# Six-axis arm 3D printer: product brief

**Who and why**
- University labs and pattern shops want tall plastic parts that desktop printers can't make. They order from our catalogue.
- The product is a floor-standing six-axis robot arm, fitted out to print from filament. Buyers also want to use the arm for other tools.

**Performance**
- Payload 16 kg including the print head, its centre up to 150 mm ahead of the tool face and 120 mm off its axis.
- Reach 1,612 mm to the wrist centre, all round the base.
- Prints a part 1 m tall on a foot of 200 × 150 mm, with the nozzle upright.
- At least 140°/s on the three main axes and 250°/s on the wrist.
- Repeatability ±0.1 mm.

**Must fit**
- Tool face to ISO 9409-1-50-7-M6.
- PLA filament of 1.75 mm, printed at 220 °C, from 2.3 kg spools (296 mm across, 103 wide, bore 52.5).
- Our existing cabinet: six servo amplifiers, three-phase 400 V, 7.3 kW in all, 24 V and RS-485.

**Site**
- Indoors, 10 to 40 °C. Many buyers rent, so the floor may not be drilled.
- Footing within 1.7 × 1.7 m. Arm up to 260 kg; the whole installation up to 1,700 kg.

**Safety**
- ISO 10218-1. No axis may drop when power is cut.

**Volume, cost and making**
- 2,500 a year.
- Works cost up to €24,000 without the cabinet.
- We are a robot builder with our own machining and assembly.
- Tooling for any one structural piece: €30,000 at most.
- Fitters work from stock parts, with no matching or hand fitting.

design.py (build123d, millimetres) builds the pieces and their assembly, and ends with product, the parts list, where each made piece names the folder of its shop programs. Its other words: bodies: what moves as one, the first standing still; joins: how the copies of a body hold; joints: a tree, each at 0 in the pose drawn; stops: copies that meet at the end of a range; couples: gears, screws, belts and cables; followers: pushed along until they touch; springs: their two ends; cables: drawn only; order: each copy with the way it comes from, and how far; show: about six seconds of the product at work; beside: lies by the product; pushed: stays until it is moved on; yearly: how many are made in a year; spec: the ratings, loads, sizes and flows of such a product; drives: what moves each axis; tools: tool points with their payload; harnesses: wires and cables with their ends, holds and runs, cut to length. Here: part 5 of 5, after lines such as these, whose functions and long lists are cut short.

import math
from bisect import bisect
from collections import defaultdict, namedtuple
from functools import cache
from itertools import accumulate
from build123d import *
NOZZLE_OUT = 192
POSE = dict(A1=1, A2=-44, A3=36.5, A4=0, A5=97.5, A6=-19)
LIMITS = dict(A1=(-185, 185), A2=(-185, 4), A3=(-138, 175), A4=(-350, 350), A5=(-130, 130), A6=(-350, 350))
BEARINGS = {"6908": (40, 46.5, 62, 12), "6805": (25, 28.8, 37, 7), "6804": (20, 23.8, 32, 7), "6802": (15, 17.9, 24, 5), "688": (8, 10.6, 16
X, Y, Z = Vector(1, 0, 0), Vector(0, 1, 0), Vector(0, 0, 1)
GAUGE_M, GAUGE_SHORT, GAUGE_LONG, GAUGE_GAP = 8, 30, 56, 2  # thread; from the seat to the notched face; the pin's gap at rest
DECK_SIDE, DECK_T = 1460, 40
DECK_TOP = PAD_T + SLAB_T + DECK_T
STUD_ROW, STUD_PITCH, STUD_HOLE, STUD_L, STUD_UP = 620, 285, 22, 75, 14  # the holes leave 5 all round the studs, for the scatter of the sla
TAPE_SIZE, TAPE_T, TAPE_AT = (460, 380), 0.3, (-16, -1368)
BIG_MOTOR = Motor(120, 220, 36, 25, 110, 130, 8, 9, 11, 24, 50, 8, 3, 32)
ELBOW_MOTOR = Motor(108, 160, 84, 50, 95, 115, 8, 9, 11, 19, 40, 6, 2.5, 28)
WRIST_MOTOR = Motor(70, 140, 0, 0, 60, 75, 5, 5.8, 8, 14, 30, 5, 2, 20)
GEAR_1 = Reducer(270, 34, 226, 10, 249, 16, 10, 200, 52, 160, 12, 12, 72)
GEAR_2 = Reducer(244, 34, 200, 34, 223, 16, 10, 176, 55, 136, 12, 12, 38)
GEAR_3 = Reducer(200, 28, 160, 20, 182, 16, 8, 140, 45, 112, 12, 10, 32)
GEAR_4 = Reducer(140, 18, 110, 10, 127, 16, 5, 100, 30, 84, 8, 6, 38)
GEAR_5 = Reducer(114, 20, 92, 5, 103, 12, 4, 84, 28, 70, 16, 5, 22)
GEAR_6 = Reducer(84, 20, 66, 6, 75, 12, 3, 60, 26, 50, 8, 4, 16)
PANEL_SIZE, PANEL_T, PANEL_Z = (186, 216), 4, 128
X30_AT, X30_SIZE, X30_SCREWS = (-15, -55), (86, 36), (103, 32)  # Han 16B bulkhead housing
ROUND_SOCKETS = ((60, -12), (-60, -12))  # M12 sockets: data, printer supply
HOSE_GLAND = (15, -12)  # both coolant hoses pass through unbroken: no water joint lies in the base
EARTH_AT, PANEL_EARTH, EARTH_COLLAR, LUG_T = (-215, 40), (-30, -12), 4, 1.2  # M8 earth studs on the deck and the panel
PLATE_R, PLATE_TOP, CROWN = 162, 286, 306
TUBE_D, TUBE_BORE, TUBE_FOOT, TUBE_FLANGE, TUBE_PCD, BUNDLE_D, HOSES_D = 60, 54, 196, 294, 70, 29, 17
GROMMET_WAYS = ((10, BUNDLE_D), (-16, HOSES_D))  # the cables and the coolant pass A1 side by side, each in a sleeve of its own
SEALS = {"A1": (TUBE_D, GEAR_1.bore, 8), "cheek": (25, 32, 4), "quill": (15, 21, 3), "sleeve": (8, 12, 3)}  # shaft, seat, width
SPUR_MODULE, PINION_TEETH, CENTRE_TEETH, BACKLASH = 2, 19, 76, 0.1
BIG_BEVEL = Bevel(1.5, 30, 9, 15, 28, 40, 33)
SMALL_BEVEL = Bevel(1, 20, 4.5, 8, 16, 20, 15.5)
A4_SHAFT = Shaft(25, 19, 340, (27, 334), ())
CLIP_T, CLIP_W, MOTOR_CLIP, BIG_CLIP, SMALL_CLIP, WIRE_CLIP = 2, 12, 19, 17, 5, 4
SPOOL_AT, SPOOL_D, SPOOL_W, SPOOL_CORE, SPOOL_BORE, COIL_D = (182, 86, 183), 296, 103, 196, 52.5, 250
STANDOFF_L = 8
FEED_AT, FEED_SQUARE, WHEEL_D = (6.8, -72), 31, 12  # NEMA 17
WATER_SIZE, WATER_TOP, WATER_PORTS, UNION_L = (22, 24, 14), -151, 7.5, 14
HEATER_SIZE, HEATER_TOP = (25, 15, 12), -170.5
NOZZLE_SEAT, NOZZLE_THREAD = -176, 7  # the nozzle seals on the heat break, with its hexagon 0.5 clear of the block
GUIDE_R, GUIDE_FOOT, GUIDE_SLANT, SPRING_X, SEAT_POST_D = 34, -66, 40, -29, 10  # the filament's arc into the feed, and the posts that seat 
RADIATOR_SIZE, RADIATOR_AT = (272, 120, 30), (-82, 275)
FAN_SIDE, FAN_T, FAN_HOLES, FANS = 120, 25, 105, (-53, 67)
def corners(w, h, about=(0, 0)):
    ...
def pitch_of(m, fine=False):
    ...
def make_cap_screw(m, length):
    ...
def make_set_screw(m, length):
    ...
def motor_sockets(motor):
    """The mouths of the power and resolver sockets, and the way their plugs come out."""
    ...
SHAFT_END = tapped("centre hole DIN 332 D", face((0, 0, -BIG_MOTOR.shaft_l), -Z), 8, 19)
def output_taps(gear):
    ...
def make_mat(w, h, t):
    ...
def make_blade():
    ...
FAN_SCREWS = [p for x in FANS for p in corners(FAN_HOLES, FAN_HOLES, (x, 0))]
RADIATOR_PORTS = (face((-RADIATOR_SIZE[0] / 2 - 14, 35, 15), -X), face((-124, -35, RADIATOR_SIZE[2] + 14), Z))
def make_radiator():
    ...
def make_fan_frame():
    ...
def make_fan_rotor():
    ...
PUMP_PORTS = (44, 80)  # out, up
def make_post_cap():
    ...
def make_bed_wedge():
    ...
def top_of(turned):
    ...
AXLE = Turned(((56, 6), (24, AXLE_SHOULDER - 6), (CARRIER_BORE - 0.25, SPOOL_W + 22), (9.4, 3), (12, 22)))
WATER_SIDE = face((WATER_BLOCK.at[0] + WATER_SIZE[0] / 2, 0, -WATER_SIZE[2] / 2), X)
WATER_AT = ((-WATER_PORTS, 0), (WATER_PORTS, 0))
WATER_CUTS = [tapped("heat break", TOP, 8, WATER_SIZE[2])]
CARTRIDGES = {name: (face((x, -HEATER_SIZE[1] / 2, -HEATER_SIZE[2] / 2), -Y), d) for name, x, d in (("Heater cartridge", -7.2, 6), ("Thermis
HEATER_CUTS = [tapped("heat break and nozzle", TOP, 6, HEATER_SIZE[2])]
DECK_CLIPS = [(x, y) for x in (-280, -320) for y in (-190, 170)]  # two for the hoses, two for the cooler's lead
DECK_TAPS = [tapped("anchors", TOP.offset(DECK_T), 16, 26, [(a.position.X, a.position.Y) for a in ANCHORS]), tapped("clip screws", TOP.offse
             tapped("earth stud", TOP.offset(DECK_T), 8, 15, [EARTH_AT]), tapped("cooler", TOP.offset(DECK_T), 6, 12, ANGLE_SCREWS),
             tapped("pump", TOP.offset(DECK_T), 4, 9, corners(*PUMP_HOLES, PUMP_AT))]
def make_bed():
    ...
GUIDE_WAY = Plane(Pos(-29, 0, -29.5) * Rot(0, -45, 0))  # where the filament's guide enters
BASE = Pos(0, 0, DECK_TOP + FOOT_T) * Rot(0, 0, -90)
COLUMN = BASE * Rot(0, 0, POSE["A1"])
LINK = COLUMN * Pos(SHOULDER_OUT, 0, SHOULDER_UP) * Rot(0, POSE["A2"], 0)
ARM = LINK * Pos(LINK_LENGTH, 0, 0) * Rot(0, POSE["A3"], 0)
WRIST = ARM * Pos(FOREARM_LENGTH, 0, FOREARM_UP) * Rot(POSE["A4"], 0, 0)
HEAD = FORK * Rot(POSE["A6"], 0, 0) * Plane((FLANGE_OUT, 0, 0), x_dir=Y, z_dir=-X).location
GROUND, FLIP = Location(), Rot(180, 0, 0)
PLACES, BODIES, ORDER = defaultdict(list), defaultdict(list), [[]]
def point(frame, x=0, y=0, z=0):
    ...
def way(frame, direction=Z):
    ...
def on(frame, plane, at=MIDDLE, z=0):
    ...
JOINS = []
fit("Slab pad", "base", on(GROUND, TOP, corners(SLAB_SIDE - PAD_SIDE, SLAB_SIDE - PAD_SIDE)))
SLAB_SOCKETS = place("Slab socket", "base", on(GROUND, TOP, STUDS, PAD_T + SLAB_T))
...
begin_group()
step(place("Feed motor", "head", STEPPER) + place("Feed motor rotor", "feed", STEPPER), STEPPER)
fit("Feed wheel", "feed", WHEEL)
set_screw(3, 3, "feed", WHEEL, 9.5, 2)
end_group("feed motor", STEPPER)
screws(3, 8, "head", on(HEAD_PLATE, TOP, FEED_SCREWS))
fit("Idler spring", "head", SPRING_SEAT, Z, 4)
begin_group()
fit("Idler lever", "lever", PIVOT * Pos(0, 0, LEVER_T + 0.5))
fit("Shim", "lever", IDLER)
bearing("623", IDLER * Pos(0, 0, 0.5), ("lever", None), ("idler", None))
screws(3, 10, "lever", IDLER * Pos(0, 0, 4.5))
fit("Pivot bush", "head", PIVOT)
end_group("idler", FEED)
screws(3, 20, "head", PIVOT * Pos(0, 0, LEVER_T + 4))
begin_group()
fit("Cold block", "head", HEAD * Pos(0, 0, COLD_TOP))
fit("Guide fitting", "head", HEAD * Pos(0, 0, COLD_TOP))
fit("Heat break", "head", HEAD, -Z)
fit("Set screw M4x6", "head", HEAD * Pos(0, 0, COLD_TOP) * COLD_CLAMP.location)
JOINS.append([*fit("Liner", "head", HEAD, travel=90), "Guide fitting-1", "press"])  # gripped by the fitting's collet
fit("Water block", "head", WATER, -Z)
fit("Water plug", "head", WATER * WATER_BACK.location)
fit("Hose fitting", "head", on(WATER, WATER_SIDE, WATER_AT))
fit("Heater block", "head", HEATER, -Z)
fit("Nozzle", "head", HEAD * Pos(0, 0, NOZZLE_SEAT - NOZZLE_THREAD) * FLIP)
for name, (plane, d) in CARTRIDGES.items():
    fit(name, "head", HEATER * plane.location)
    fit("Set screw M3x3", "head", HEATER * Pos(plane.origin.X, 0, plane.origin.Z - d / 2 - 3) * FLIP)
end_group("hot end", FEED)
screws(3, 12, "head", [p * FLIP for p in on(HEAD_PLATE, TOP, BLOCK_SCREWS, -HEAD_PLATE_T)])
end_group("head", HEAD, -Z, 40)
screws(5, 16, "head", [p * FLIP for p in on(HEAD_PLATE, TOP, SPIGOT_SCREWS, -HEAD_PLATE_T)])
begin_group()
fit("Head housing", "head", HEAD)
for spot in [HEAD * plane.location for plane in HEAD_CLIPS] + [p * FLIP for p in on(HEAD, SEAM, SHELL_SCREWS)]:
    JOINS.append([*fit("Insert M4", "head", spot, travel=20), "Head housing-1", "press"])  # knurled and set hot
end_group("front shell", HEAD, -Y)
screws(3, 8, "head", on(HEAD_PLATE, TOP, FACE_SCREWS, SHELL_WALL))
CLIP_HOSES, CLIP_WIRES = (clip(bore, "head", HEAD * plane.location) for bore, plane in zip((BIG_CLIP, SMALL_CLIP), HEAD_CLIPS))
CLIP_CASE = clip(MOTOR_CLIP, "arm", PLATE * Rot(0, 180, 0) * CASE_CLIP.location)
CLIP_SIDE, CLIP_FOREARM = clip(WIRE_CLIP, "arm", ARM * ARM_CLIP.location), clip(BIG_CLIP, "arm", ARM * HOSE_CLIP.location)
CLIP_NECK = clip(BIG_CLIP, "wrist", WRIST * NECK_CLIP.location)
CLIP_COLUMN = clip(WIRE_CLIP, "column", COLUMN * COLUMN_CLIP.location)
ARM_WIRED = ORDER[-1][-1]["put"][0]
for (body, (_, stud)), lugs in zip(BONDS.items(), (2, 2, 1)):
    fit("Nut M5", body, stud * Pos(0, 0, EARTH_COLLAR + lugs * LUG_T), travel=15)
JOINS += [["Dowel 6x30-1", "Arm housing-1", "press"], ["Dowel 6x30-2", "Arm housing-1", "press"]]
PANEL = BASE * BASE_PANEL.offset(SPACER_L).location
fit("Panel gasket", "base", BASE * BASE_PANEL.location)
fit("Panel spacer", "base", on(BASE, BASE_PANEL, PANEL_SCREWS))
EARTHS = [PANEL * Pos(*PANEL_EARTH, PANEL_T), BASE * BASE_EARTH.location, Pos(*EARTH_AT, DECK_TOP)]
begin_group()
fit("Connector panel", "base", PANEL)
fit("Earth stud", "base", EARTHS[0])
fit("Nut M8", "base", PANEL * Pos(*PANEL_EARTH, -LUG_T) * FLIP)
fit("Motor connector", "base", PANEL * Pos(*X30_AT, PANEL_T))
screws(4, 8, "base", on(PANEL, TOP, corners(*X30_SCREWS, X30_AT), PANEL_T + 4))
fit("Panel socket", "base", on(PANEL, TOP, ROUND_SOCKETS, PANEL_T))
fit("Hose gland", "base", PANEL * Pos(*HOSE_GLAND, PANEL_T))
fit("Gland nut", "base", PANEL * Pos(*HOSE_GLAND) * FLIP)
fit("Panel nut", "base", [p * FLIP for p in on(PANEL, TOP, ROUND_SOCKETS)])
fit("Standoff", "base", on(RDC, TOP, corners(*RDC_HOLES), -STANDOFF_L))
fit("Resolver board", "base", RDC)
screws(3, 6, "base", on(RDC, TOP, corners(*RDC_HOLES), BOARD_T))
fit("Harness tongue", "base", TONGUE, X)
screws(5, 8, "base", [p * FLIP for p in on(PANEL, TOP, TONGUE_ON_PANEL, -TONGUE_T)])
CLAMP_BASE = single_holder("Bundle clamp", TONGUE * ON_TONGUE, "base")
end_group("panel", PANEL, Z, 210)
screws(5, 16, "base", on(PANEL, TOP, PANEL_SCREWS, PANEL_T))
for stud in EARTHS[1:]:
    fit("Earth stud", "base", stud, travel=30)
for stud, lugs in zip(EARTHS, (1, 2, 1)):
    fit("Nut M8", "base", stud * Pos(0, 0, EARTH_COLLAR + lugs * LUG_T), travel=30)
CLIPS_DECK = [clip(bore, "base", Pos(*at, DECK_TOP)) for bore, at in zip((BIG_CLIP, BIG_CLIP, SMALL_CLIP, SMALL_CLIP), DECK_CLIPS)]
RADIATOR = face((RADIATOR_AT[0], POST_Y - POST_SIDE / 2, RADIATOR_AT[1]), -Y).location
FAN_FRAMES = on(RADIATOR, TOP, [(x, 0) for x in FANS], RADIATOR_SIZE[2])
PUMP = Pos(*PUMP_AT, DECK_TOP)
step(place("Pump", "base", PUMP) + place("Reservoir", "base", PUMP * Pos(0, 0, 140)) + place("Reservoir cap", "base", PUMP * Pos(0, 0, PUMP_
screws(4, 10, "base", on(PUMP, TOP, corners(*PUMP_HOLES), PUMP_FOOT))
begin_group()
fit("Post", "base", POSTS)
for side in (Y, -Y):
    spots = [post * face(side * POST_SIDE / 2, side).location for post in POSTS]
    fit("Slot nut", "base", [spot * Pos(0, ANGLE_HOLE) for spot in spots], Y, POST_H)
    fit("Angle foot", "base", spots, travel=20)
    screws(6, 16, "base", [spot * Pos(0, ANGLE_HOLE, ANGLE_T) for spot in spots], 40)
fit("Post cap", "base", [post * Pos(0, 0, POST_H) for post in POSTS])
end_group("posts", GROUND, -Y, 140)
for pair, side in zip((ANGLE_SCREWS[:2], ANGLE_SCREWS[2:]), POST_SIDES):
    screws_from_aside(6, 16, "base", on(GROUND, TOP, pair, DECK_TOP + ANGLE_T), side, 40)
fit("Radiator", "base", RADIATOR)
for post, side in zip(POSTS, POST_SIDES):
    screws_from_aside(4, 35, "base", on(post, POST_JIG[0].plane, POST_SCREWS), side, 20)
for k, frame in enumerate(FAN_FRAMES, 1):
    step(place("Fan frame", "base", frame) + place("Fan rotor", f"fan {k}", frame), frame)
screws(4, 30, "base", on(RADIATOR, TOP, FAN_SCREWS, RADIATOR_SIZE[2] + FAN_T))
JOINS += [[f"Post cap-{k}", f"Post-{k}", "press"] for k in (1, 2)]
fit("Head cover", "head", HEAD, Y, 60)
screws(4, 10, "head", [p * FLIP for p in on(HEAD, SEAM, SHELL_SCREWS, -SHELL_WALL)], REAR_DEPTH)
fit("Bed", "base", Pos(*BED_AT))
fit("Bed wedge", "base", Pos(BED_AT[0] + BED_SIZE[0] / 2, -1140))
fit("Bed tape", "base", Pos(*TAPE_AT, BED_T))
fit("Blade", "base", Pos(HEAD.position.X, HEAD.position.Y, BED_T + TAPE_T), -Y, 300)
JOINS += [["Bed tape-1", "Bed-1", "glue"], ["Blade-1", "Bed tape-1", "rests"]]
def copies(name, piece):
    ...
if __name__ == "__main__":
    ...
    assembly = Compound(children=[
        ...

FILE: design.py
        *copies("Post cap", make_post_cap()),  # Post cap
        *copies("Radiator", make_radiator()),  # Radiator
        *copies("Fan frame", make_fan_frame()),  # Fan frame
        *copies("Fan rotor", make_fan_rotor()),  # Fan rotor
        *copies("Bed", make_bed()),  # Bed
        *copies("Bed wedge", make_bed_wedge()),  # Bed wedge
        *copies("Bed tape", make_mat(*TAPE_SIZE, TAPE_T)),  # Bed tape
        *copies("Blade", make_blade()),  # Blade
        *copies("Screw M4x8", make_cap_screw(4, 8)),  # Screw M4x8
        *copies("Screw M10x55", make_cap_screw(10, 55)),  # Screw M10x55
        *copies("Screw M12x40", make_cap_screw(12, 40)),  # Screw M12x40
        *copies("Screw M6x20", make_cap_screw(6, 20)),  # Screw M6x20
        *copies("Screw M5x12", make_cap_screw(5, 12)),  # Screw M5x12
        *copies("Screw M10x35", make_cap_screw(10, 35)),  # Screw M10x35
        *copies("Screw M5x8", make_cap_screw(5, 8)),  # Screw M5x8
        *copies("Screw M8x25", make_cap_screw(8, 25)),  # Screw M8x25
        *copies("Screw M5x25", make_cap_screw(5, 25)),  # Screw M5x25
        *copies("Screw M6x35", make_cap_screw(6, 35)),  # Screw M6x35
        *copies("Screw M5x10", make_cap_screw(5, 10)),  # Screw M5x10
        *copies("Screw M8x45", make_cap_screw(8, 45)),  # Screw M8x45
        *copies("Screw M6x16", make_cap_screw(6, 16)),  # Screw M6x16
        *copies("Screw M10x40", make_cap_screw(10, 40)),  # Screw M10x40
        *copies("Set screw M4x6", make_set_screw(4, 6)),  # Set screw M4x6
        *copies("Screw M4x30", make_cap_screw(4, 30)),  # Screw M4x30
        *copies("Set screw M4x4", make_set_screw(4, 4)),  # Set screw M4x4
        *copies("Screw M5x55", make_cap_screw(5, 55)),  # Screw M5x55
        *copies("Screw M6x65", make_cap_screw(6, 65)),  # Screw M6x65
        *copies("Screw M5x16", make_cap_screw(5, 16)),  # Screw M5x16
        *copies("Screw M4x25", make_cap_screw(4, 25)),  # Screw M4x25
        *copies("Screw M3x10", make_cap_screw(3, 10)),  # Screw M3x10
        *copies("Screw M4x10", make_cap_screw(4, 10)),  # Screw M4x10
        *copies("Screw M3x25", make_cap_screw(3, 25)),  # Screw M3x25
        *copies("Screw M4x16", make_cap_screw(4, 16)),  # Screw M4x16
        *copies("Screw M6x12", make_cap_screw(6, 12)),  # Screw M6x12
        *copies("Set screw M3x3", make_set_screw(3, 3)),  # Set screw M3x3
        *copies("Screw M3x8", make_cap_screw(3, 8)),  # Screw M3x8
        *copies("Screw M3x20", make_cap_screw(3, 20)),  # Screw M3x20
        *copies("Screw M3x12", make_cap_screw(3, 12)),  # Screw M3x12
        *copies("Screw M3x6", make_cap_screw(3, 6)),  # Screw M3x6
        *copies("Screw M4x35", make_cap_screw(4, 35)),  # Screw M4x35
    ])


# ======== The product

ORANGE, BLACK = "#d9773f paint", "black paint"


def made(name, material, finish, **more):
    return {name: {"folder": name.lower().replace(" ", "_"), "material": material, "finish": finish, **more}}


def bought(name, what, material, finish, grams, **more):
    return {name: {"bought": what, "material": material, "finish": finish, "grams": grams, **more}}


def thread(m, start, end, male=False, fine=False):
    return {"male": male, "d": m, "pitch": pitch_of(m, fine), "from": list(start), "to": list(end)}


def threads_of(cuts):
    return [thread(c.size, point(p), point(p, z=-c.depth)) for c in cuts for p in on(GROUND, c.plane, c.at)]


def stem(m, length, fine=False):
    return [thread(m, (0, 0, 0), (0, 0, -length), True, fine)]


def servo(kind, what, grams):
    parts = (("case", "aluminium", BLACK), ("stator", "steel", "copper"), ("rotor", "steel", "steel"), ("brake", "steel", "blackened steel"), ("resolver", "steel", "steel"), ("bearing", "steel", "steel"))
    return [bought(f"{kind} motor {part}", what, material, finish, g) for (part, material, finish), g in zip(parts, grams)]


def gearing(axis, gear, what, grams):
    inputs = {"threads": [thread(4, (gear.bore / 2 - 0.5, 0, -19), (A4_SHAFT.d / 2, 0, -19))]} if gear is GEAR_4 else {}
    return [bought(f"{axis} reducer case", what, "steel", ORANGE, grams[0]),
            bought(f"{axis} reducer output", what, "steel", "blackened steel", grams[1], threads=threads_of(output_taps(gear))),
            bought(f"{axis} reducer input", what, "steel", "steel", grams[2], **inputs)]


def mitre_gear(name, gear, grams):
    keyed = gear is BIG_BEVEL
    return bought(name, f"case-hardened mitre gear, module {gear.module}, {gear.teeth} teeth, bore {gear.bore} H7 with {'keyway' if keyed else 'pin hole'}", "steel", "blackened steel", grams,
                  threads=[thread(4, (gear.hub / 2, 0, gear.fixing), (gear.bore / 2, 0, gear.fixing))] * keyed)


FEED_MOTOR = "NEMA 17 stepper motor 1.2 A 0.4 Nm"
PRECAST = "precast concrete slab 1440 x 1440 x 110, with 16 threaded sockets M12 within 4 mm of their places"
FAN, PUMP_UNIT, FILAMENT = "fan 120 x 25 with brushless motor, 24 V 2 W", "coolant pump 24 V 10 W with reservoir", "spool of PLA filament 1.75, 2.3 kg"
ALLOY, CAST = "aluminium 6061-T6", "aluminium A356"  # the foundry heat treats the castings to T6
PIECES = [
    made("Base", "cast iron", BLACK), *[made(name, CAST, ORANGE) for name in ("Column", "Link arm", "Arm housing", "Wrist body", "Fork", "Belt cover", "Belt case")],
    *[made(name, ALLOY, ORANGE) for name in ("Wrist housing", "Cheek cap", "Bearing plate")],
    *[made(name, ALLOY, "aluminium") for name in ("Quill", "Spool washer", "Idler lever", "Cold block", "Heater block", "A4 pulley", "A5 pulley",
                                                  "A4 motor pulley", "A5 motor pulley", "Large fork pulley", "Small fork pulley")],
    made("Head adapter", ALLOY, "black anodised aluminium"), made("Water block", "brass C360", BLACK),  # brass, as it shares its water with a copper radiator
    *[made(name, "steel C45", "steel") for name in ("A4 shaft", "Bearing sleeve", "Coupling", "Roller post", "Cable tube")], made("Output ring", "steel C45", ORANGE),
    *[made(name, "hardened shaft steel", "steel") for name in ("A5 shaft", "A6 shaft", "Cross shaft")],  # seals run on them
    made("A4 gauge holder", ALLOY, "black anodised aluminium"), made("Steady bush", "acetal (POM)", "white plastic"),
    made("Stop dog", "structural steel S355", ORANGE), made("Drag lever", "structural steel S355", BLACK),
    *[made(name, "mild steel S235", "zinc steel") for name in ("Motor plate", "Harness tongue")], made("Belt case lid", "steel DC01", ORANGE),
    made("Tool flange", "alloy steel 42CrMo4", "steel"), made("A1 pinion", "alloy steel 42CrMo4", "steel"), made("Pivot bush", "brass C360", "brass"),
    made("Feed wheel", "stainless steel 303", "stainless steel"),
    made("Spool axle", "stainless steel 303", "stainless steel", threads=[thread(12, *(top_of(AXLE).offset(z).origin for z in (0, -AXLE.outside[-1][1])), True)]),
    made("Heat break", "stainless steel 303", "stainless steel",
         threads=[thread(m, (0, 0, z0), (0, 0, z1), True) for m, z0, z1 in ((6, NOZZLE_SEAT, HEATER_TOP), (8, WATER_TOP - WATER_SIZE[2], WATER_TOP - 2))]),
    made("Deck plate", "mild steel S235", "white paint"), made("Foot plate", "mild steel S235", "#8d8780 paint"), made("Conduit bracket", "mild steel S235", BLACK),
    made("Connector panel", "mild steel S235", BLACK), *[made(name, "steel DC01", BLACK) for name in ("Floor plate", "Tray")], made("Link lid", "steel DC01", ORANGE),
    made("Post", "aluminium 6063-T6", "aluminium"), made("Bed", "MDF", "white paint"), made("Panel gasket", "foam", "black rubber"),  # closed-cell
    *[made(name, "PC-ABS", "#24282e plastic") for name in ("Head housing", "Head cover")], made("Spool carrier", "ABS", "black plastic"),
    made("Head plate", ALLOY, "black anodised aluminium"), *[made(name, "stainless steel 303", "stainless steel") for name in ("Guide post", "Spring post")],
    made("Resolver board", "FR4", "green plastic"), made("Extruder board", "FR4", "green plastic"),
    made("Drag spring", "stainless steel 304", "stainless steel"), made("Idler spring", "spring steel", "steel"),
    *servo("Main", "servomotor 400 V 2.8 kW, 10 Nm, 6.5 A, with 24 V brake and resolver", (3000, 5200, 2900, 1300, 160, 120)),
    *servo("Elbow", "servomotor 400 V 1.5 kW, 4.7 Nm, 3.7 A, with 24 V brake and resolver", (2100, 2300, 1400, 1000, 160, 80)),
    *servo("Wrist", "servomotor 400 V 0.6 kW, 1.6 Nm, 1.8 A, with 24 V brake and resolver", (650, 650, 450, 380, 160, 45)),
    *gearing("A1", GEAR_1, "hollow cycloidal reducer 31.25:1 with centre gear, 1470 Nm, with main bearings and seals", (9000, 14500, 2000)),
    *gearing("A2", GEAR_2, "cycloidal reducer 125:1, 1600 Nm, with main bearings and seals", (6800, 15000, 1000)),
    *gearing("A3", GEAR_3, "cycloidal reducer 125:1, 780 Nm, with main bearings and seals", (3700, 6800, 250)),
    *gearing("A4", GEAR_4, "hollow strain wave reducer size 32, 80:1, with crossed-roller bearing and seals", (1100, 1900, 200)),
    *gearing("A5", GEAR_5, "strain wave reducer size 25, 80:1, with input shaft, crossed-roller bearing and seals", (600, 1000, 100)),
    *gearing("A6", GEAR_6, "strain wave reducer size 20, 50:1, with input shaft, crossed-roller bearing and seals", (350, 550, 50)),
    mitre_gear("Large mitre gear", BIG_BEVEL, 95), mitre_gear("Small mitre gear", SMALL_BEVEL, 14),
    bought("Motor belt", "toothed belt HTD 325-5M-15", "rubber", "black rubber", 18), bought("Fork belt", "toothed belt HTD 320-5M-9", "rubber", "black rubber", 10),
    *[{f"Bearing {number} {ring} ring": {"bought": f"BEARING {number}"}} for number in BEARINGS if number != "6908" for ring in ("inner", "outer")],
    *[bought(f"Bearing 6908 {ring} ring", "deep-groove ball bearing 6908-2RS, 40 x 62 x 12", "steel", "steel", grams) for ring, grams in (("inner", 40), ("outer", 72))],

    *[{name: {"bought": "ISO4762 " + name.split()[-1], "finish": "blackened steel"}} for name in PLACES if name.startswith("Screw")],
    *[{name: {"bought": "ISO4026 " + name.split()[-1]}} for name in PLACES if name.startswith("Set screw")],
    *[{name: {"bought": "ORING " + name.split()[-1]}} for name in PLACES if name.startswith("O-ring")],
    *[{name: {"bought": what}} for name, what in (
        ("Washer M10", "ISO7089 M10"), ("Washer M12", "ISO7089 M12"), ("Washer M16", "ISO7089 M16"), ("Washer M20", "ISO7089 M20"), ("Dome nut M12", "DIN1587 M12"), ("Nut M16", "ISO4032 M16"),
        ("Nut M4", "ISO4032 M4"), ("Nut M5", "ISO4032 M5"), ("Nut M8", "ISO4032 M8"), ("Insert M4", "INSERT M4x8"), ("Nut M3", "ISO4032 M3"), ("Lock nut M12", "ISO7040 M12"),
        ("Bolt M20x45", "ISO4017 M20x45"), ("Anchor stud", "ROD M16x75"), ("Dowel 6x30", "ISO2338 6x30"), ("Dowel 6x14", "ISO2338 6x14"),
        ("Dowel 6x18", "ISO2338 6x18"), ("Dowel 16x32", "ISO2338 16x32"), ("Deck stud", f"ROD M12x{STUD_L}"), ("Washer M5", "ISO7089 M5"))],
    bought("Key", "parallel key DIN 6885 A 3 x 3 x 8", "steel", "steel", 0.5),
    *[bought(f"Spring pin 3x{length}", f"coiled spring pin ISO 8750, 3 x {length}", "spring steel", "blackened steel", length / 25) for length in (16, 24)],
    bought("Shoulder screw", "shoulder screw ISO 7379, 16 x 25, M12", "steel", "blackened steel", 88, threads=stem(12, 18)),
    bought("Lever shim", "shim washer DIN 988, 16 x 22 x 1.5", "steel", "steel", 2),
    bought("Slab", PRECAST, "concrete", "#a9a9a6 paint", 547000),
    bought("Slab socket", PRECAST, "steel", "zinc steel", 45, threads=[thread(12, (0, 0, 0), (0, 0, -25))]),
    bought("Wide washer M12", "large washer ISO 7093-1 M12, 13 x 37 x 3", "steel", "zinc steel", 22),
    bought("Slab pad", "machine pad 300 x 300 x 10", "rubber", "black rubber", 1000),
    bought("Conduit holder", "hinged twin holder for conduits of 29 and 20 bore", "PA6", "black plastic", 85),
    bought("Conduit end holder", "hinged holder for conduit of 29 bore, with strain relief", "PA6", "black plastic", 50),
    bought("Bundle clamp", f"hinged cable clamp with ribbed jaws, for a bundle of {BUNDLE_D}", "PA6", "black plastic", 65),
    *[bought(f"Cable clip {bore}", f"P-clip for a bundle of {bore}", "PA6", "black plastic", 2) for bore in (MOTOR_CLIP, BIG_CLIP, SMALL_CLIP, WIRE_CLIP)],
    bought("Cable grommet", f"split clamping grommet {TUBE_BORE}, with ways of {BUNDLE_D} and {HOSES_D}", "rubber NBR", "black rubber", 25),
    bought("Cable bush", f"cable protection bush with rounded lip, for a bore of {TUBE_BORE}", "PA6", "black plastic", 12),
    bought("Stop pin", "hardened dowel ISO 8734, 20 m6 x 70", "steel", "steel", 172), bought("Buffer", "polyurethane buffer sleeve 20 x 40 x 36, 92 Shore A", "TPU", "black rubber", 42),
    bought("Rear buffer", "polyurethane stop buffer 40 x 20, 92 Shore A, with M10 stud", "TPU", "black rubber", 55, threads=stem(10, 12)),
    bought("Wrist buffer", "polyurethane stop buffer 15 x 8, 92 Shore A, with M4 stud", "TPU", "black rubber", 4, threads=stem(4, 6)),
    bought("Shaft seal", "radial shaft seal DIN 3760 A 60 x 72 x 8", "rubber NBR", "black rubber", 22),
    *[bought(f"{name.title()} seal", "radial shaft seal {} x {} x {}".format(*SEALS[name]), "rubber NBR", "black rubber", grams) for name, grams in (("cheek", 2.5), ("quill", 1.3), ("sleeve", 0.5))],
    bought("Blanking plug", "ribbed blanking plug for an 8 mm hole", "HDPE", "black plastic", 0.4),
    bought("Buffer bar", "polyurethane stop buffer on a steel core", "steel", "black rubber", 350),  # a buffer maker casts it to this drawing; drawn as one solid
    bought("Oil plug", "magnetic screw plug DIN 908 M16 x 1.5 with sealing ring", "steel", ORANGE, 24, threads=stem(16, 12, True)),
    bought("Grease plug", "screw plug DIN 908 M10 x 1 with thread sealant", "steel", ORANGE, 7, threads=stem(10, 8, True)),
    bought("Water plug", "screw plug M5 with sealing ring", "brass", "chrome", 1, threads=stem(5, 3)),
    *[bought(name, f"mastering gauge cartridge M8 with sprung pin and cap, reach {reach}", "steel", "steel", grams, threads=stem(GAUGE_M, 8))
      for name, reach, grams in (("Gauge cartridge", GAUGE_SHORT, 15), ("Long gauge cartridge", GAUGE_LONG, 20))],
    bought("Motor connector", "heavy-duty bulkhead connector size 16B, 40 contacts and earth, 500 V 16 A", "aluminium", "grey paint", 190),
    bought("Panel socket", "M12 panel socket, 4 pins, 4 A, M16 x 1.5 shank", "brass", "chrome", 22, threads=stem(16, 12, True)),
    bought("Hose gland", "cable gland M25 x 1.5 with a sealing insert for 2 x 8 mm", "brass", "chrome", 55, threads=stem(25, 10, True)),  # drawn with one bore
    bought("Gland nut", "back nut M25 x 1.5", "brass", "chrome", 9, threads=[thread(25, (0, 0, 0), (0, 0, 5), fine=True)]),
    bought("Panel nut", "back nut M16 x 1.5", "brass", "chrome", 5, threads=[thread(16, (0, 0, 0), (0, 0, 5), fine=True)]),
    bought("Panel spacer", "spacer 5.3 x 8 x 4", "steel", "zinc steel", 1),
    bought("Earth stud", "earthing stud M8 with serrated collar", "brass", "brass", 18, threads=stem(8, 12) + [thread(8, (0, 0, 16), (0, 0, EARTH_COLLAR), True)]),
    bought("Bonding stud", "earthing stud M5 with serrated collar", "brass", "chrome", 6, threads=stem(5, 8) + [thread(5, (0, 0, 13), (0, 0, EARTH_COLLAR), True)]),
    bought("Standoff", f"hexagon spacer M3 x {STANDOFF_L}, male-female", "brass", "brass", 2, threads=stem(3, 5) + [thread(3, (0, 0, STANDOFF_L), (0, 0, STANDOFF_L - 6))]),
    bought("Friction washer", "fibre friction washer 16 x 24 x 1", "phenolic laminate", "brown plastic", 1), bought("Shim", "shim washer 3 x 5 x 0.5", "steel", "steel", 0.05),
    bought("Spool", FILAMENT, "PS", "#d5dfee plastic", 620), bought("Filament coil", FILAMENT, "PLA", "#8d96a3 plastic", 1700),
    bought("Feed motor", FEED_MOTOR, "steel", BLACK, 200, threads=[thread(3, (*at, 0), (*at, 4.5)) for at in corners(FEED_SQUARE, FEED_SQUARE)]),
    bought("Feed motor rotor", FEED_MOTOR, "steel", "steel", 85),
    bought("Guide fitting", "push-in fitting M6 for 4 mm PTFE tube", "brass", "chrome", 5, threads=stem(6, 5)),
    bought("Hose fitting", "hose union M5 for 8 mm hose, with cap nut and sealing ring", "brass", "chrome", 7, threads=stem(5, 4)),
    bought("Nozzle", "printer nozzle M6, 1.0 bore", "brass", "brass", 3, threads=stem(6, 7)),
    bought("Heater cartridge", "heater cartridge 6 x 15, 24 V 40 W", "stainless steel", "stainless steel", 4),
    bought("Thermal fuse", "thermal fuse in a ceramic cartridge 4 x 14, opens at 280 C, 10 A", "ceramic", "white plastic", 1),
    bought("Liner", "PTFE tube 4 x 2", "PTFE", "white plastic", 2),
    bought("Thermistor", "thermistor cartridge 3 x 15, 100k", "copper", "copper", 1),
    bought("Radiator", "radiator 240 x 30 with G1/4 fittings and bleed valve", "copper", BLACK, 650,
           threads=[thread(4, (*at, z0), (*at, z1)) for at in FAN_SCREWS for z0, z1 in ((0, 10), (RADIATOR_SIZE[2], RADIATOR_SIZE[2] - 10))]),
    bought("Fan frame", FAN, "PBT-GF30", "black plastic", 100), bought("Fan rotor", FAN, "PBT-GF30", "white plastic", 45),
    bought("Pump", PUMP_UNIT, "acetal (POM)", "black plastic", 650), bought("Reservoir", PUMP_UNIT, "acrylic", "white plastic", 90), bought("Reservoir cap", PUMP_UNIT, "acetal (POM)", "black plastic", 45),
    bought("Angle foot", "angle bracket 40 for slot 8, with cap", "zinc", "black plastic", 70), bought("Post cap", "profile end cap 40 x 40", "PA6", "black plastic", 6),
    bought("Slot nut", "slot nut 8, M6", "steel", "zinc steel", 10, threads=[thread(6, (0, 0, -2), (0, 0, -9.3))]),
    bought("Bed tape", "blue masking tape", "card", "#0b62d6 paint", 30), bought("Bed wedge", "steel levelling wedge 100 x 80", "steel", "blackened steel", 280),
    bought("Blade", "printed rotor blade, the workpiece", "PLA", "#66748a plastic", 1800, prop=True)]
PIECES = {name: entry for piece in PIECES for name, entry in piece.items()}
for name, cuts in (("Deck plate", DECK_TAPS), ("Main motor rotor", [SHAFT_END]), ("Water block", WATER_CUTS), ("Heater block", HEATER_CUTS)):
    PIECES[name]["threads"] = threads_of(cuts)


def hinge(name, on_body, moves, frame, axis=Z, **more):
    travel = {"range": [end - POSE[name] for end in LIMITS[name]]} if name in LIMITS else {}
    return {"name": name, "type": "hinge", "on": on_body, "moves": moves, "at": point(frame), "axis": way(frame, axis), **travel, **more}


def spins(body, on_body, frame):
    return hinge(body, on_body, body, frame)


def unit(follows, axis, ratio):
    return {"follows": follows, "drive": axis, "ratio": ratio, "between": [f"{axis} reducer input-1", f"{axis} reducer output-1"], "unit": True}


def drive(axis, kind, copy, rated, peak, speed, **more):
    return {"joint": axis, "by": [f"{kind} motor stator-{copy}", f"{kind} motor rotor-{copy}"], "rated": rated, "peak": peak, "speed": speed, "brake": True, **more}


# ======== Wiring
# Rails. All come from the controller's cabinet, which is left out; its stop buttons cut the servo amplifiers and drop the brakes.
#   400 V three-phase from six servo amplifiers, through the motor connector: A1, A2 6.5 A, A3 3.7 A, A4 to A6 1.8 A, each with its earth in a jacketed cable
#     whose screen is clamped in the connector's frame and in the motor's metal plug
#   24 V from the brake outputs, through the motor connector: 0.9 A or less a brake
#   24 V 0.5 A and RS-485 through the data socket to the resolver board (1 A fuse), which excites the six resolvers, reads them as balanced pairs and earths their screens
#   24 V 2.6 A and RS-485 through the printer socket to the extruder board (3 A fuse): A4988 for the feed motor, MOSFET for the heater, input for the thermistor
#     a thermal fuse in the heater block opens the heater's supply if the MOSFET or the thermistor fails
#   24 V 0.6 A, fused in the cabinet, straight to the pump and both fans
#   Earth: the cabinet's 16 mm2 lead takes the panel's stud. A like lead bonds base and deck, and one of 4 mm2 column, link arm and arm

def led(frame, *points):
    return [point(frame, *p) for p in points]


def end(copy, by, frame, at=(0, 0, 0), out=Z, **more):
    return {"on": copy, "by": by, "at": point(frame, *at), "out": way(frame, out), **more}


def held(copy, frame, along=Y):
    return {"by": copy, "at": point(frame), "along": way(frame, along)}


def breakout(frame, at, along):
    return {"at": point(frame, *at), "along": way(frame, Vector(along).normalized())}


def lug(copy, stud, m, out, under=0):
    """A ring terminal on an earth stud, on top of so many others."""
    return end(copy, f"ring M{m}", stud, (0, 0, EARTH_COLLAR + under * LUG_T), Vector(out).normalized(), row=way(stud))


def covered(cover, *via):
    return {"via": list(via), "cover": cover}


def hose(first, last):
    return {"kind": "white PU hose", "d": 8, "from": first, "to": last}


def supply_cable(size, d, first, last, amps):
    cores = [["VIN", "1", "1", "brown", amps], ["GND", "3", "2", "blue", amps], ["BUS_A", "2", "3", "white", 0.03], ["BUS_B", "4", "4", "black", 0.03]]
    return {"kind": f"4x{size} screened robot cable", "d": d, "from": first, "to": last, "cores": cores}


SERVOS = [("Main motor case-1", BIG_MOTOR, M1, 1, 8.8, 6.5), ("Main motor case-2", BIG_MOTOR, M2, 1, 8.8, 6.5), ("Elbow motor case-1", ELBOW_MOTOR, M3, 0.75, 7.8, 3.7),
          *[(f"Wrist motor case-{k}", WRIST_MOTOR, frame, 0.5, 7, 1.8) for k, frame in enumerate((M4, M5, M6), 1)]]  # copy, sizes, place, mm2, cable's diameter, amps
SERVO_ENDS, SERVO_CABLES = {}, []
for n, (copy, sizes, frame, mm2, d, amps) in enumerate(SERVOS, 1):
    mouths, out = motor_sockets(sizes)
    for name, mouth, plug in zip(("power", "resolver"), mouths, ("M23 6", "M17 7") if sizes.cap_d else ("M17 6", "M12 8")):
        SERVO_ENDS[f"{name}{n}"] = end(copy, plug, frame, mouth, out, keyed=f"marked A{n}")
    SERVO_ENDS[f"board{n}"] = {"board": "Resolver board-1", "ref": f"J{n + 1}", "keyed": f"marked A{n}"}
    cores = [("U", "black", amps), ("V", "brown", amps), ("W", "grey", amps), ("BRAKE", "red 0.5 mm2", 0.9), ("BRAKE_0V", "blue 0.5 mm2", 0.9)]
    SERVO_CABLES.append({"kind": f"4x{mm2}+2x0.5 screened robot cable 600 V", "d": d, "from": "motors", "to": f"power{n}",
                         "cores": [[f"A{n}_{net}", str(6 * n - 6 + pin), str(pin), colour, load] for pin, (net, colour, load) in zip((1, 2, 6, 4, 5), cores)]
                         + [["PE", str(6 * n - 3), "3", "green-yellow", 0]]})
    windings = zip(("EXC", "GND", f"SIN{n}_P", f"SIN{n}_N", f"COS{n}_P", f"COS{n}_N", "SCREEN"), ("white", "brown", "green", "yellow", "grey", "pink", "black"))
    SERVO_CABLES.append({"kind": "7x0.14 screened robot cable, three twisted pairs and drain", "d": 5, "from": f"board{n}", "to": f"resolver{n}",
                         "cores": [[net, str(pin), str(pin), colour, 0.05] for pin, (net, colour) in enumerate(windings, 1)]})
SERVO_ENDS["power3"]["exit"] = way(ARM, X)  # an angled plug

# The motors' cables have a conduit to themselves. The printer's 24 V leaves them at a plug on the column
CONDUIT, PRINTER_CONDUIT = "conduit 29", "conduit 20"
PRINTER_PLUG, PRINTER_PLUG_AT = "Micro-Fit 2x2", (76, -82, 308)
PRINTER_SUPPLY = supply_cable(0.34, 5.4, "printer", "plug", 2.6)


def conduit_holds(ring):
    """One of the two ways from the A1 tube to the forearm."""
    x = GROMMET_WAYS[ring][0]
    holders = zip(("column", "link low", "link high", "arm"), (HOLD_COLUMN, *HOLD_LINK, HOLD_ARM))
    return {"tube": held("Cable grommet-1", COLUMN * Pos(x, 0, CROWN - 6), Z), **{name: held(f"Conduit holder-{k}", rings[ring]) for k, (name, rings) in enumerate(holders, 1)}}


ARM_HARNESS = {
    "name": "Arm", "after": ARM_WIRED,
    "ends": {**SERVO_ENDS,
             "motors": end("Connector panel-1", "heavy-duty 40", PANEL, (*X30_AT, PANEL_T - 12), -Z, drawn="Motor connector-1", amps=16, fitted_in_place=True),
             **{name: end(f"Panel socket-{k}", "solder", PANEL, (*at, PANEL_T - 12), -Z) for k, (name, at) in enumerate(zip(("data", "printer"), ROUND_SOCKETS), 1)},
             "panel earth": end("Earth stud-1", "ring M8", PANEL, (*PANEL_EARTH, 0), X, row=way(PANEL, -Z)),
             "column in": lug(*BONDS["column"], 5, (1, 0.4)), "column out": lug(*BONDS["column"], 5, (-1, -0.6), 1),
             "link in": lug(*BONDS["link"], 5, -X), "link out": lug(*BONDS["link"], 5, Y, 1), "arm earth": lug(*BONDS["arm"], 5, -X),
             "bus": {"board": "Resolver board-1", "ref": "J1"},
             "plug": end("Column-1", PRINTER_PLUG, COLUMN, PRINTER_PLUG_AT, -X, row=way(COLUMN, Y), mates="Printer.plug")},

    "holds": {**conduit_holds(0), "box": breakout(CLAMP_BASE[1], (0, 36, 0), -Y), "floor": held(*CLAMP_BASE) | {"after": "@panel"},
              "crown": breakout(COLUMN, (GROMMET_WAYS[0][0], 0, CROWN + 16), Z), "end": held(*CLAMP_ARM), "elbow": breakout(CLAMP_ARM[1], (0, -25, 0), -Y),
              "case": held(*CLIP_CASE), "rear": breakout(ARM, (-150, 5, 78), -X)},
    "runs": [["motors", 130, "box"], ["printer", 150, "box"], ["panel earth", 150, "box"], *[[f"board{n}", length, "box"] for n, length in enumerate((145, 140, 135, 140, 145, 145), 1)],
             covered("sleeve", "box", 36, "floor", 815, *led(BASE, (10, -90, 58), (90, -68, 36), (112, 20, 28), (55, 100, 28), (-20, 85, 45), (-12, 22, 105), (10, 0, 175), (10, 0, 240)),
                     "tube", 22, "crown", 160, *led(COLUMN, (12, -45, 368)), "column"),
             ["crown", 400, *led(COLUMN, (0, -50, 402), (-80, -92, 395), (-160, -70, 410), (-174, -22, 470)), "power1"],
             ["crown", 400, *led(COLUMN, (-5, 55, 375), (-80, 85, 350), (-160, 60, 385), (-174, 22, 460)), "resolver1"],
             ["crown", 360, *led(COLUMN, (4, 20, 440), (56, 110, 518)), "power2"], ["crown", 310, *led(COLUMN, (8, 25, 420), (60, 105, 474)), "resolver2"],
             ["crown", 150, *led(COLUMN, (-8, -45, 335)), "column in"], ["crown", 225, *led(COLUMN, (-15, -50, 340), (-115, -90, 335)), "column out"],
             ["crown", 160, *led(COLUMN, (14, -30, 352), (16, -70, 320)), "plug"],
             covered(CONDUIT, "column", 555, *led(COLUMN, (26, -215, 366), (100, -280, 420), (235, -270, 545)), "link low", 332, "link high", 790,
                     *led(LINK, (740, -260, -52), (900, -268, -120)), *led(ARM, (340, -250, -10), (408, -160, 4)), "arm", 73, "end"),
             ["link low", 185, *led(LINK, (180, -236, -8), (140, -230, 25)), "link in"], ["link low", 275, *led(LINK, (285, -232, 10), (265, -234, 75), (205, -230, 92)), "link out"],
             covered("sleeve", "end", 25, "elbow"), ["elbow", 120, *led(ARM, (185, -5, 42)), "arm earth"],
             ["elbow", 205, *led(ARM, (185, 25, 10)), "power3"], ["elbow", 210, *led(ARM, (185, 0, 28), (115, 0, 24)), "resolver3"],
             covered("sleeve", "elbow", 215, *led(ARM, (195, 10, 40), (150, 45, 66)), "case", 245, *led(ARM, (-30, 38, 88)), "rear"),
             *[["rear", length, point(frame, x - 12, -12, z + 95), f"{name}{n}"] for n, frame, lengths in ((4, M4, (210, 235)), (5, M5, (215, 220)), (6, M6, (330, 190)))
               for name, length, (x, _, z) in zip(("power", "resolver"), lengths, motor_sockets(WRIST_MOTOR)[0])]],
    "wires": [["PE", f"{first}.1", f"{last}.1", "4 mm2 flex green-yellow"] for first, last in (("panel earth", "column in"), ("column out", "link in"), ("link out", "arm earth"))],
    "cables": [*SERVO_CABLES, PRINTER_SUPPLY]}

HEAD_PLUG, HEAD_PLUG_AT = "Micro-Fit 2x4", (-34, -27, -95)
HEAD_WIRES = [*[(f"COIL_{coil}", f"J2.{k}", f"feed.{pin}", f"AWG24 flex {colour}", 1.2)
                for k, (coil, pin, colour) in enumerate((("1B", 1, "black"), ("1A", 4, "green"), ("2A", 3, "red"), ("2B", 6, "blue")), 1)],
              *[(*wire, "AWG22 PTFE flex black", 1.7) for wire in (("+24V", "J3.2", "fuse.1"), ("HEATER", "J3.1", "heater.1"))],
              *[(net, f"J4.{k}", f"sensor.{k}", "AWG26 PTFE flex black", 0.001) for k, net in enumerate(("TEMP", "GND"), 1)]]
HEAD_LEAD = {"kind": "8x0.25 grey robot cable", "d": 5, "from": "strip", "to": "head plug",
             "cores": [[net, str(pin), str(pin), colour, amps] for pin, ((net, *_, amps), colour)
                       in enumerate(zip(HEAD_WIRES, ("white", "brown", "green", "yellow", "grey", "pink", "blue", "red")), 1)]}

# Both hoses run unbroken from the cooler to the head, in a sleeve and a conduit of their own. The printer's wires hang in a loop from the column, which turns
# with the arm, to the link arm's upper holder. Hoses and head lead cross the wrist together, clipped to its neck: one loop takes the whole of A4, the next
# A5 and A6. Most of their slack, and of the filament guide's, lies behind the wrist
PRINTER_HARNESS = {
    "name": "Printer", "after": ARM_WIRED,
    "ends": {"flow": end("Pump-1", "fitting", PUMP, (-PUMP_PORTS[0], 0, PUMP_PORTS[1]), -X, after="Radiator-1"),
             "return": end("Radiator-1", "fitting", RADIATOR * RADIATOR_PORTS[0].location, after="Radiator-1"),
             **{f"water{k}": end(f"Hose fitting-{k}", "fitting", spot) for k, spot in enumerate(on(WATER, WATER_SIDE, WATER_AT, UNION_L), 1)},
             "plug": end("Column-1", PRINTER_PLUG, COLUMN, PRINTER_PLUG_AT, X, row=way(COLUMN, Y), mates="Arm.plug"), "extruder": {"board": "Extruder board-1", "ref": "J1"},
             **{ref: {"board": "Extruder board-1", "ref": ref, "fitted_in_place": True} for ref in ("J2", "J3", "J4")},
             "strip": {"on": "Tray-1", "by": "strip", **breakout(CLIP_TRAY[1], (0, -14, 0), -Y)},
             "head plug": end("Head housing-1", HEAD_PLUG, HEAD, HEAD_PLUG_AT, Z, row=way(HEAD, X), mates="Hot end.plug")},
    "holds": {**conduit_holds(1), **{name: held(copy, eye) | {"after": copy} for name, (copy, eye) in zip(("front", "back"), CLIPS_DECK)},
              "gland": held("Hose gland-1", PANEL * Pos(*HOSE_GLAND, PANEL_T + 5), Z) | {"after": "@panel"},
              "lug": held(*CLIP_COLUMN), "elbow": breakout(HOLD_ARM[1], (0, -22, 0), -Y), "side": held(*CLIP_SIDE), "forearm": held(*CLIP_FOREARM),
              "tray": held(*CLIP_TRAY), "neck": held(*CLIP_NECK), "head": held(*CLIP_HOSES), "snout": held(*CLIP_WIRES)},
    "runs": [["flow", 280, "front"], ["return", 295, "front"], ["front", 364, "back", 560, [-220, 340, 200], [-90, 390, 270], "gland"],
             covered("sleeve", "gland", 800, *led(BASE, (-130, -30, 135), (-40, -100, 135), (70, -85, 125), (105, 10, 115), (40, 85, 110), (-40, 55, 125), (-20, 4, 185), (-16, 0, 240)),
                     "tube", 170, *led(COLUMN, (-20, -45, 362)), "column"),
             covered(PRINTER_CONDUIT, "column", 595, *led(COLUMN, (-16, -225, 378), (62, -288, 448), (202, -272, 574)), "link low", 332, "link high", 755,
                     *led(LINK, (770, -260, 0), (885, -266, -50)), *led(ARM, (310, -255, 50), (385, -165, 42)), "arm"),
             covered("twisted", "plug", 60, "lug", 930, *led(COLUMN, (170, -175, 325), (300, -200, 305), (365, -205, 335), (421, -225, 490)), *led(LINK, (345, -255, -106), (470, -290, -37)), "link high"),
             covered("sleeve", "arm", 22, "elbow"),
             covered("twisted", "elbow", 180, *led(ARM, (276, -84, 55), (282, -84, 88), (326, -76, 112)), "side", 230, *led(ARM, (315, -68, 190), (262, -58, 218), (228, -32, 238), (236, -2, 242)), "extruder"),
             ["elbow", 255, *led(ARM, (262, -72, 42), (245, -88, 75), (275, -96, 96), (330, -90, 104)), "forearm", 740,
              *led(ARM, (395, -110, 235), (420, -210, 225), (480, -250, 100), (560, -140, 40)), "neck", 640,
              *led(ARM, (505, -85, 230), (540, -180, 270), (616, -220, 196), (680, -140, 63), (685, -50, 0)), "head"],
             ["J2", 50, "strip"], ["J3", 40, "strip"], ["J4", 40, "strip"],
             ["strip", 14, "tray", 315, *led(ARM, (432, -66, 226), (392, -68, 206), (340, -66, 192), (312, -78, 158), (332, -84, 120)), "forearm"],
             ["head", 160, *led(HEAD, (32, -42, -50), (14, -58, -46), (-18, -44, -34)), "snout", 38, "head plug"],
             ["head", 195, *led(HEAD, (58, -28, -74), (76, -24, -117), (60, -14, -152)), "water1"],
             ["head", 285, *led(HEAD, (48, -18, -38), (76, 16, -32), (99, 30, -53), (106, 30, -88), (82, 30, -124), (55, 16, -154)), "water2"]],
    "wires": [[net, f"plug.{pin}", f"extruder.{pin}", f"AWG22 flex {colour}", amps] for (net, _, pin, _, amps), colour in zip(PRINTER_SUPPLY["cores"], ("red", "black", "brown", "black"))]
    + [[net, wire[1], f"strip.{pin}", f"0.25 mm2 flex {colour}", amps] for wire, (net, pin, _, colour, amps) in zip(HEAD_WIRES, HEAD_LEAD["cores"])],
    "cables": [hose("flow", "water1"), hose("water2", "return"), HEAD_LEAD]}
DATA_HARNESS = {"name": "Data", "after": "Resolver board-1", "ends": {name: ARM_HARNESS["ends"].pop(name) for name in ("data", "bus")}, "runs": [covered("twisted", "data", 80, "bus")],
                "wires": [[net, f"data.{a}", f"bus.{b}", f"AWG24 {colour}", load] for net, a, b, colour, load in supply_cable(0.25, 5, "data", "bus", 0.5)["cores"]]}
HOT_END_HARNESS = {
    "name": "Hot end", "after": ARM_WIRED,
    "ends": {"plug": end("Head housing-1", HEAD_PLUG, HEAD, HEAD_PLUG_AT, -Z, row=way(HEAD, X), mates="Printer.head plug"),
             "feed": end("Feed motor-1", "JST PH 6", STEPPER, (0, -27, 33), -Y, row=way(STEPPER, X)),
             **{name: end(f"{piece}-1", "lead", HEATER * plane.offset(2).location) for name, (piece, (plane, _)) in zip(("heater", "sensor", "fuse"), CARTRIDGES.items())}},
    "holds": {"below": breakout(HEAD, (-34, -26, -135), -Z)},
    "runs": [covered("sleeve", "plug", 35, "below"), *[["below", length, *led(HEAD, (-26, y, -168)), name] for name, y, length in (("sensor", -12, 60), ("heater", -3, 68), ("fuse", 4, 73))],
             ["below", 125, *led(HEAD, (-26, -8, -152), (-12, 20, -149), (-2, 26, -132)), "feed"]],
    "wires": [*[[net, f"plug.{pin}", load, size, amps] for pin, (net, _, load, size, amps) in enumerate(HEAD_WIRES, 1)], ["GUARDED", "fuse.2", "heater.2", "AWG22 PTFE flex black", 1.7]]}
COOLER_LOADS = (("fan1", 0.1), ("fan2", 0.1), ("pump", 0.4))
COOLER_HARNESS = {
    "name": "Cooler",
    "ends": {**{f"fan{k}": end(f"Fan frame-{k}", "lead", frame, (0, FAN_SIDE / 2, 5), Y) for k, frame in enumerate(FAN_FRAMES, 1)},
             "pump": end("Pump-1", "lead", PUMP, (-30, 0, 120), -X), "cabinet": {"by": "open", "at": [DECK_CLIPS[3][0], DECK_SIDE / 2, DECK_TOP + 4], "out": [0, -1, 0]}},
    "holds": {"front": held(*CLIPS_DECK[2]), "back": held(*CLIPS_DECK[3])},
    "runs": [["fan1", 425, [-140, -400, 362], [-130, -335, 345], [-260, -275, 210], "front"], ["fan2", 485, [-30, -400, 362], [-110, -335, 345], [-260, -275, 210], "front"],
             ["pump", 360, "front"], covered("grey sleeve", "front", 364, "back", 565, "cabinet")],
    "wires": [[net, f"cabinet.{2 * k + pin}", f"{load}.{pin}", f"AWG24 {colour}", amps]
              for k, (load, amps) in enumerate(COOLER_LOADS) for pin, net, colour in ((1, "+24V", "red"), (2, "GND", "black"))]}
SUCTION_HOSE = {"name": "Suction", "ends": {"radiator": end("Radiator-1", "fitting", RADIATOR * RADIATOR_PORTS[1].location),
                                            "pump": end("Pump-1", "fitting", PUMP, (PUMP_PORTS[0], 0, PUMP_PORTS[1]), X)},
                "runs": [["radiator", 505, [-175, -462, 230], [-56, -456, 217], [60, -440, 245], [98, -350, 244], "pump"]], "cables": [hose("radiator", "pump")]}
EARTH_LEADS = [{"name": name, "after": first["on"], "ends": {"first": first, "last": last | {"after": last["on"]}},
                "runs": [["first", *run, "last"]], "wires": [["PE", "first.1", "last.1", "16 mm2 flex green-yellow"]]}
               for name, first, last, run in (
                   ("Base earth", lug("Earth stud-1", EARTHS[0], 8, Y), lug("Earth stud-2", EARTHS[1], 8, Y), (295, *led(BASE, (-244, 5, 175), (-244, -85, 180), (-200, -120, 140)))),
                   ("Earth", lug("Earth stud-2", EARTHS[1], 8, (1, 0.5), 1), lug("Earth stud-3", EARTHS[2], 8, Y), (255, *led(BASE, (-140, -135, 85), (-135, -205, 45), (-95, -215, 0)))))]
HARNESSES = [ARM_HARNESS, PRINTER_HARNESS, DATA_HARNESS, *EARTH_LEADS, HOT_END_HARNESS, COOLER_HARNESS, SUCTION_HOSE]


def line(d, finish, *through):
    return {"d": d, "finish": finish, "through": [[body, point(frame, *at), way(frame, Vector(along).normalized())] for body, frame, at, along in through]}


CABLES = [
    # PTFE guide, which rides free on the filament from the spool to its shoulder in the head
    line(4, "white plastic", ("arm", ARM, (275, 140, 267), (0.7, -0.2, -0.7)), ("arm", ARM, (450, 90, 154), (1, -0.1, -0.35)), ("wrist", WRIST, (-82, 62, -52), (0.6, -0.7, -0.4)),
         ("wrist", WRIST, (-124, -90, -56), (-0.7, -0.7, 0.2)), ("wrist", WRIST, (-165, -230, -22), (0.7, -0.7, 0)), ("wrist", WRIST, (-75, -170, -72), (0.6, 0.7, -0.5)),
         ("head", HEAD, (-75, 10, 5), (0.8, -0.3, -0.5)), ("head", HEAD, GUIDE_WAY.origin, (1, 0, -0.5)), ("head", GUIDE_SEAT, (0, 0, 0), -Z)),
    # The filament, on through feed wheel, liner and nozzle
    line(1.75, "#8d96a3 plastic", ("head", GUIDE_SEAT, (0, 0, 0), -Z), ("head", HEAD, (0, 0, GUIDE_FOOT), -Z), ("head", HEAD, (0, 0, 3 - NOZZLE_OUT), -Z))]


SHOW = [((-1.4, 6.9, -13.6, 0, 6.7, -1.4), 360, 0.6), ((0, 0, 0, 0, 0, 0), 720, 0.6),
        ((32, -34, 28, 50, -132, 80), 720, 1.3),
        ((12.8, 19.6, 72.5, 78.1, -85.6, -64.8), 720, 1.3),
        ((10.9, 24.9, 53.6, 36.3, -77.4, -23.5), 1440, 0.6), ((9.4, 33.8, 29, 21.3, -63.2, -8.2), 2160, 0.6),
        ((14.4, -14.1, 20, 0, -6, 14.4), 2160, 1), ((0, 0, 0, 0, 0, 0), 2160, 0.6)]

product = {
    "name": "Six-axis arm 3D printer",
    "yearly": 2500,
    "pieces": PIECES,

    "bodies": dict(BODIES),
    "joins": JOINS,
    "joints": [  # the controller ends the ranges; buffered stops stand just past them on A1, A3, A5 and at A2's rear
        hinge("A1", "base", "column", R1, -Z), hinge("A2", "column", "link", R2, -Z), hinge("A3", "link", "arm", R3, -Z),
        hinge("A4", "arm", "wrist", R4), hinge("A5", "wrist", "fork", WRIST, Y), hinge("A6", "fork", "head", R6),
        hinge("drag lever", "base", "drag lever", DRAG, range=[0, round(2 * DRAG_SWING, 1)], holds_by="load"),
        spins("A1 centre gear", "column", R1), spins("A1 rotor", "column", M1), spins("A2 rotor", "column", M2), spins("A3 rotor", "arm", M3),
        spins("A4 shaft", "arm", PLATE), spins("A4 rotor", "arm", M4), spins("A5 rotor", "arm", M5),
        spins("A5 input", "wrist", A5_GEAR), spins("A5 shaft", "wrist", A5_LINE), spins("A6 shaft", "wrist", A6_LINE),
        spins("A6 cross shaft", "wrist", CROSS[0]), spins("A6 bevel shaft", "fork", CROSS[1]), spins("A6 input", "fork", A6_GEAR),
        spins("belt roller 1", "fork", ROLLER), spins("belt roller 2", "fork", ROLLER),
        spins("feed", "head", FEED), hinge("idler release", "head", "lever", PIVOT, range=[-6, 0]), spins("idler", "lever", IDLER),
        hinge("spool", "arm", "spool", SPOOL, holds_by=["Friction washer-1", "Spool carrier-1"]),
        spins("fan 1", "base", FAN_FRAMES[0]), spins("fan 2", "base", FAN_FRAMES[1])],
    "stops": [{"joint": "drag lever", "at": at, "between": ["Drag lever-1", f"Buffer-{k}"]} for k, at in enumerate((0, round(2 * DRAG_SWING, 1)), 1)],
    "followers": [{"joint": "drag lever", "between": ["Drag lever-1", "Stop dog-1"], "pushed": True}],
    "couples": [  # the filament turns idler and spool, and the fork belt its roller; these have no couple
        unit("A1 centre gear", "A1", 31.25), unit("A2 rotor", "A2", 125), unit("A3 rotor", "A3", -125), unit("A4 shaft", "A4", 80), unit("A5 input", "A5", -80), unit("A6 input", "A6", -50),
        {"follows": "A1 rotor", "drive": "A1 centre gear", "ratio": CENTRE_TEETH / PINION_TEETH, "between": ["A1 pinion-1", "A1 reducer input-1"]},
        {"follows": "A4 rotor", "drive": "A4 shaft", "between": ["A4 motor pulley-1", "A4 pulley-1"], "belt": "Motor belt-1"},
        {"follows": "A5 shaft", "drive": "A5 input", "ratio": -1, "between": ["Large mitre gear-2", "Large mitre gear-1"]},
        {"follows": "A5 rotor", "drive": "A5 shaft", "between": ["A5 motor pulley-1", "A5 pulley-1"], "belt": "Motor belt-2"},
        {"follows": "A6 bevel shaft", "drive": "A6 input", "ratio": -1, "between": ["Small mitre gear-3", "Small mitre gear-4"]},
        {"follows": "A6 cross shaft", "drive": "A6 bevel shaft", "between": ["Large fork pulley-1", "Small fork pulley-1"], "belt": "Fork belt-1"},
        {"follows": "A6 shaft", "drive": "A6 cross shaft", "ratio": -1, "between": ["Small mitre gear-1", "Small mitre gear-2"]}],
    "springs": [{"copy": "Idler spring-1", "from": ["head", point(SPRING_SEAT)], "to": ["lever", point(SPRING_SEAT, z=IDLER_SPRING[2])]}],
    "drives": [  # motor torque x ratio x 0.8 (cycloidal) or 0.7 (strain wave), and no more than the reducer bears
        drive("A1", "Main", 1, 1000, 2500, 156), drive("A2", "Main", 2, 1000, 2800, 156), drive("A3", "Elbow", 1, 470, 1100, 156),
        # The shafts of A5 and A6 pass through A4, and A6's belt swings with A5: A6's motor follows both, though only A4 is named
        drive("A4", "Wrist", 1, 88, 160, 330), drive("A5", "Wrist", 2, 82, 160, 330, **{"with": "A4"}), drive("A6", "Wrist", 3, 27, 60, 615, **{"with": "A4"}),
        {"joint": "feed", "by": ["Feed motor-1", "Feed motor rotor-1"], "rated": 0.3, "peak": 0.4, "speed": 360},
        *[{"joint": f"fan {k}", "by": [f"Fan frame-{k}", f"Fan rotor-{k}"], "rated": 0.005, "peak": 0.01, "speed": 9000} for k in (1, 2)]],
    "tools": [{"on": "Tool flange-1", "at": point(HEAD, z=-150), "payload_kg": 16}],  # the 16 kg include the head, and may lie 120 off the axis
    "harnesses": HARNESSES,
    "cables": CABLES,
    "order": ORDER[0],
    "beside": ["Bed-1", "Bed tape-1", "Blade-1", "Bed wedge-1"],
    "show": [{"move": {**dict(zip(POSE, axes)), "feed": fed, "spool": fed * WHEEL_D / COIL_D, "fan 1": 400 * k, "fan 2": 400 * k}, "seconds": seconds}
             for k, (axes, fed, seconds) in enumerate(SHOW, 1)],
    "spec": {"grams": 235000 + 1250000,  # the arm, and an estimate for foundation, bed and printer's fittings
             "mates": [["Tool flange-1", "PCD 50"]], "volts": 400, "watts": 7300, "hot": {"Heater cartridge-1": 220},
             "flows": [{"of": "water", "bar": 1, "bore": 2.5, **{port: point(spot) for port, spot in zip(("in", "out"), on(WATER, WATER_SIDE, WATER_AT, UNION_L - 2))}}]},
}
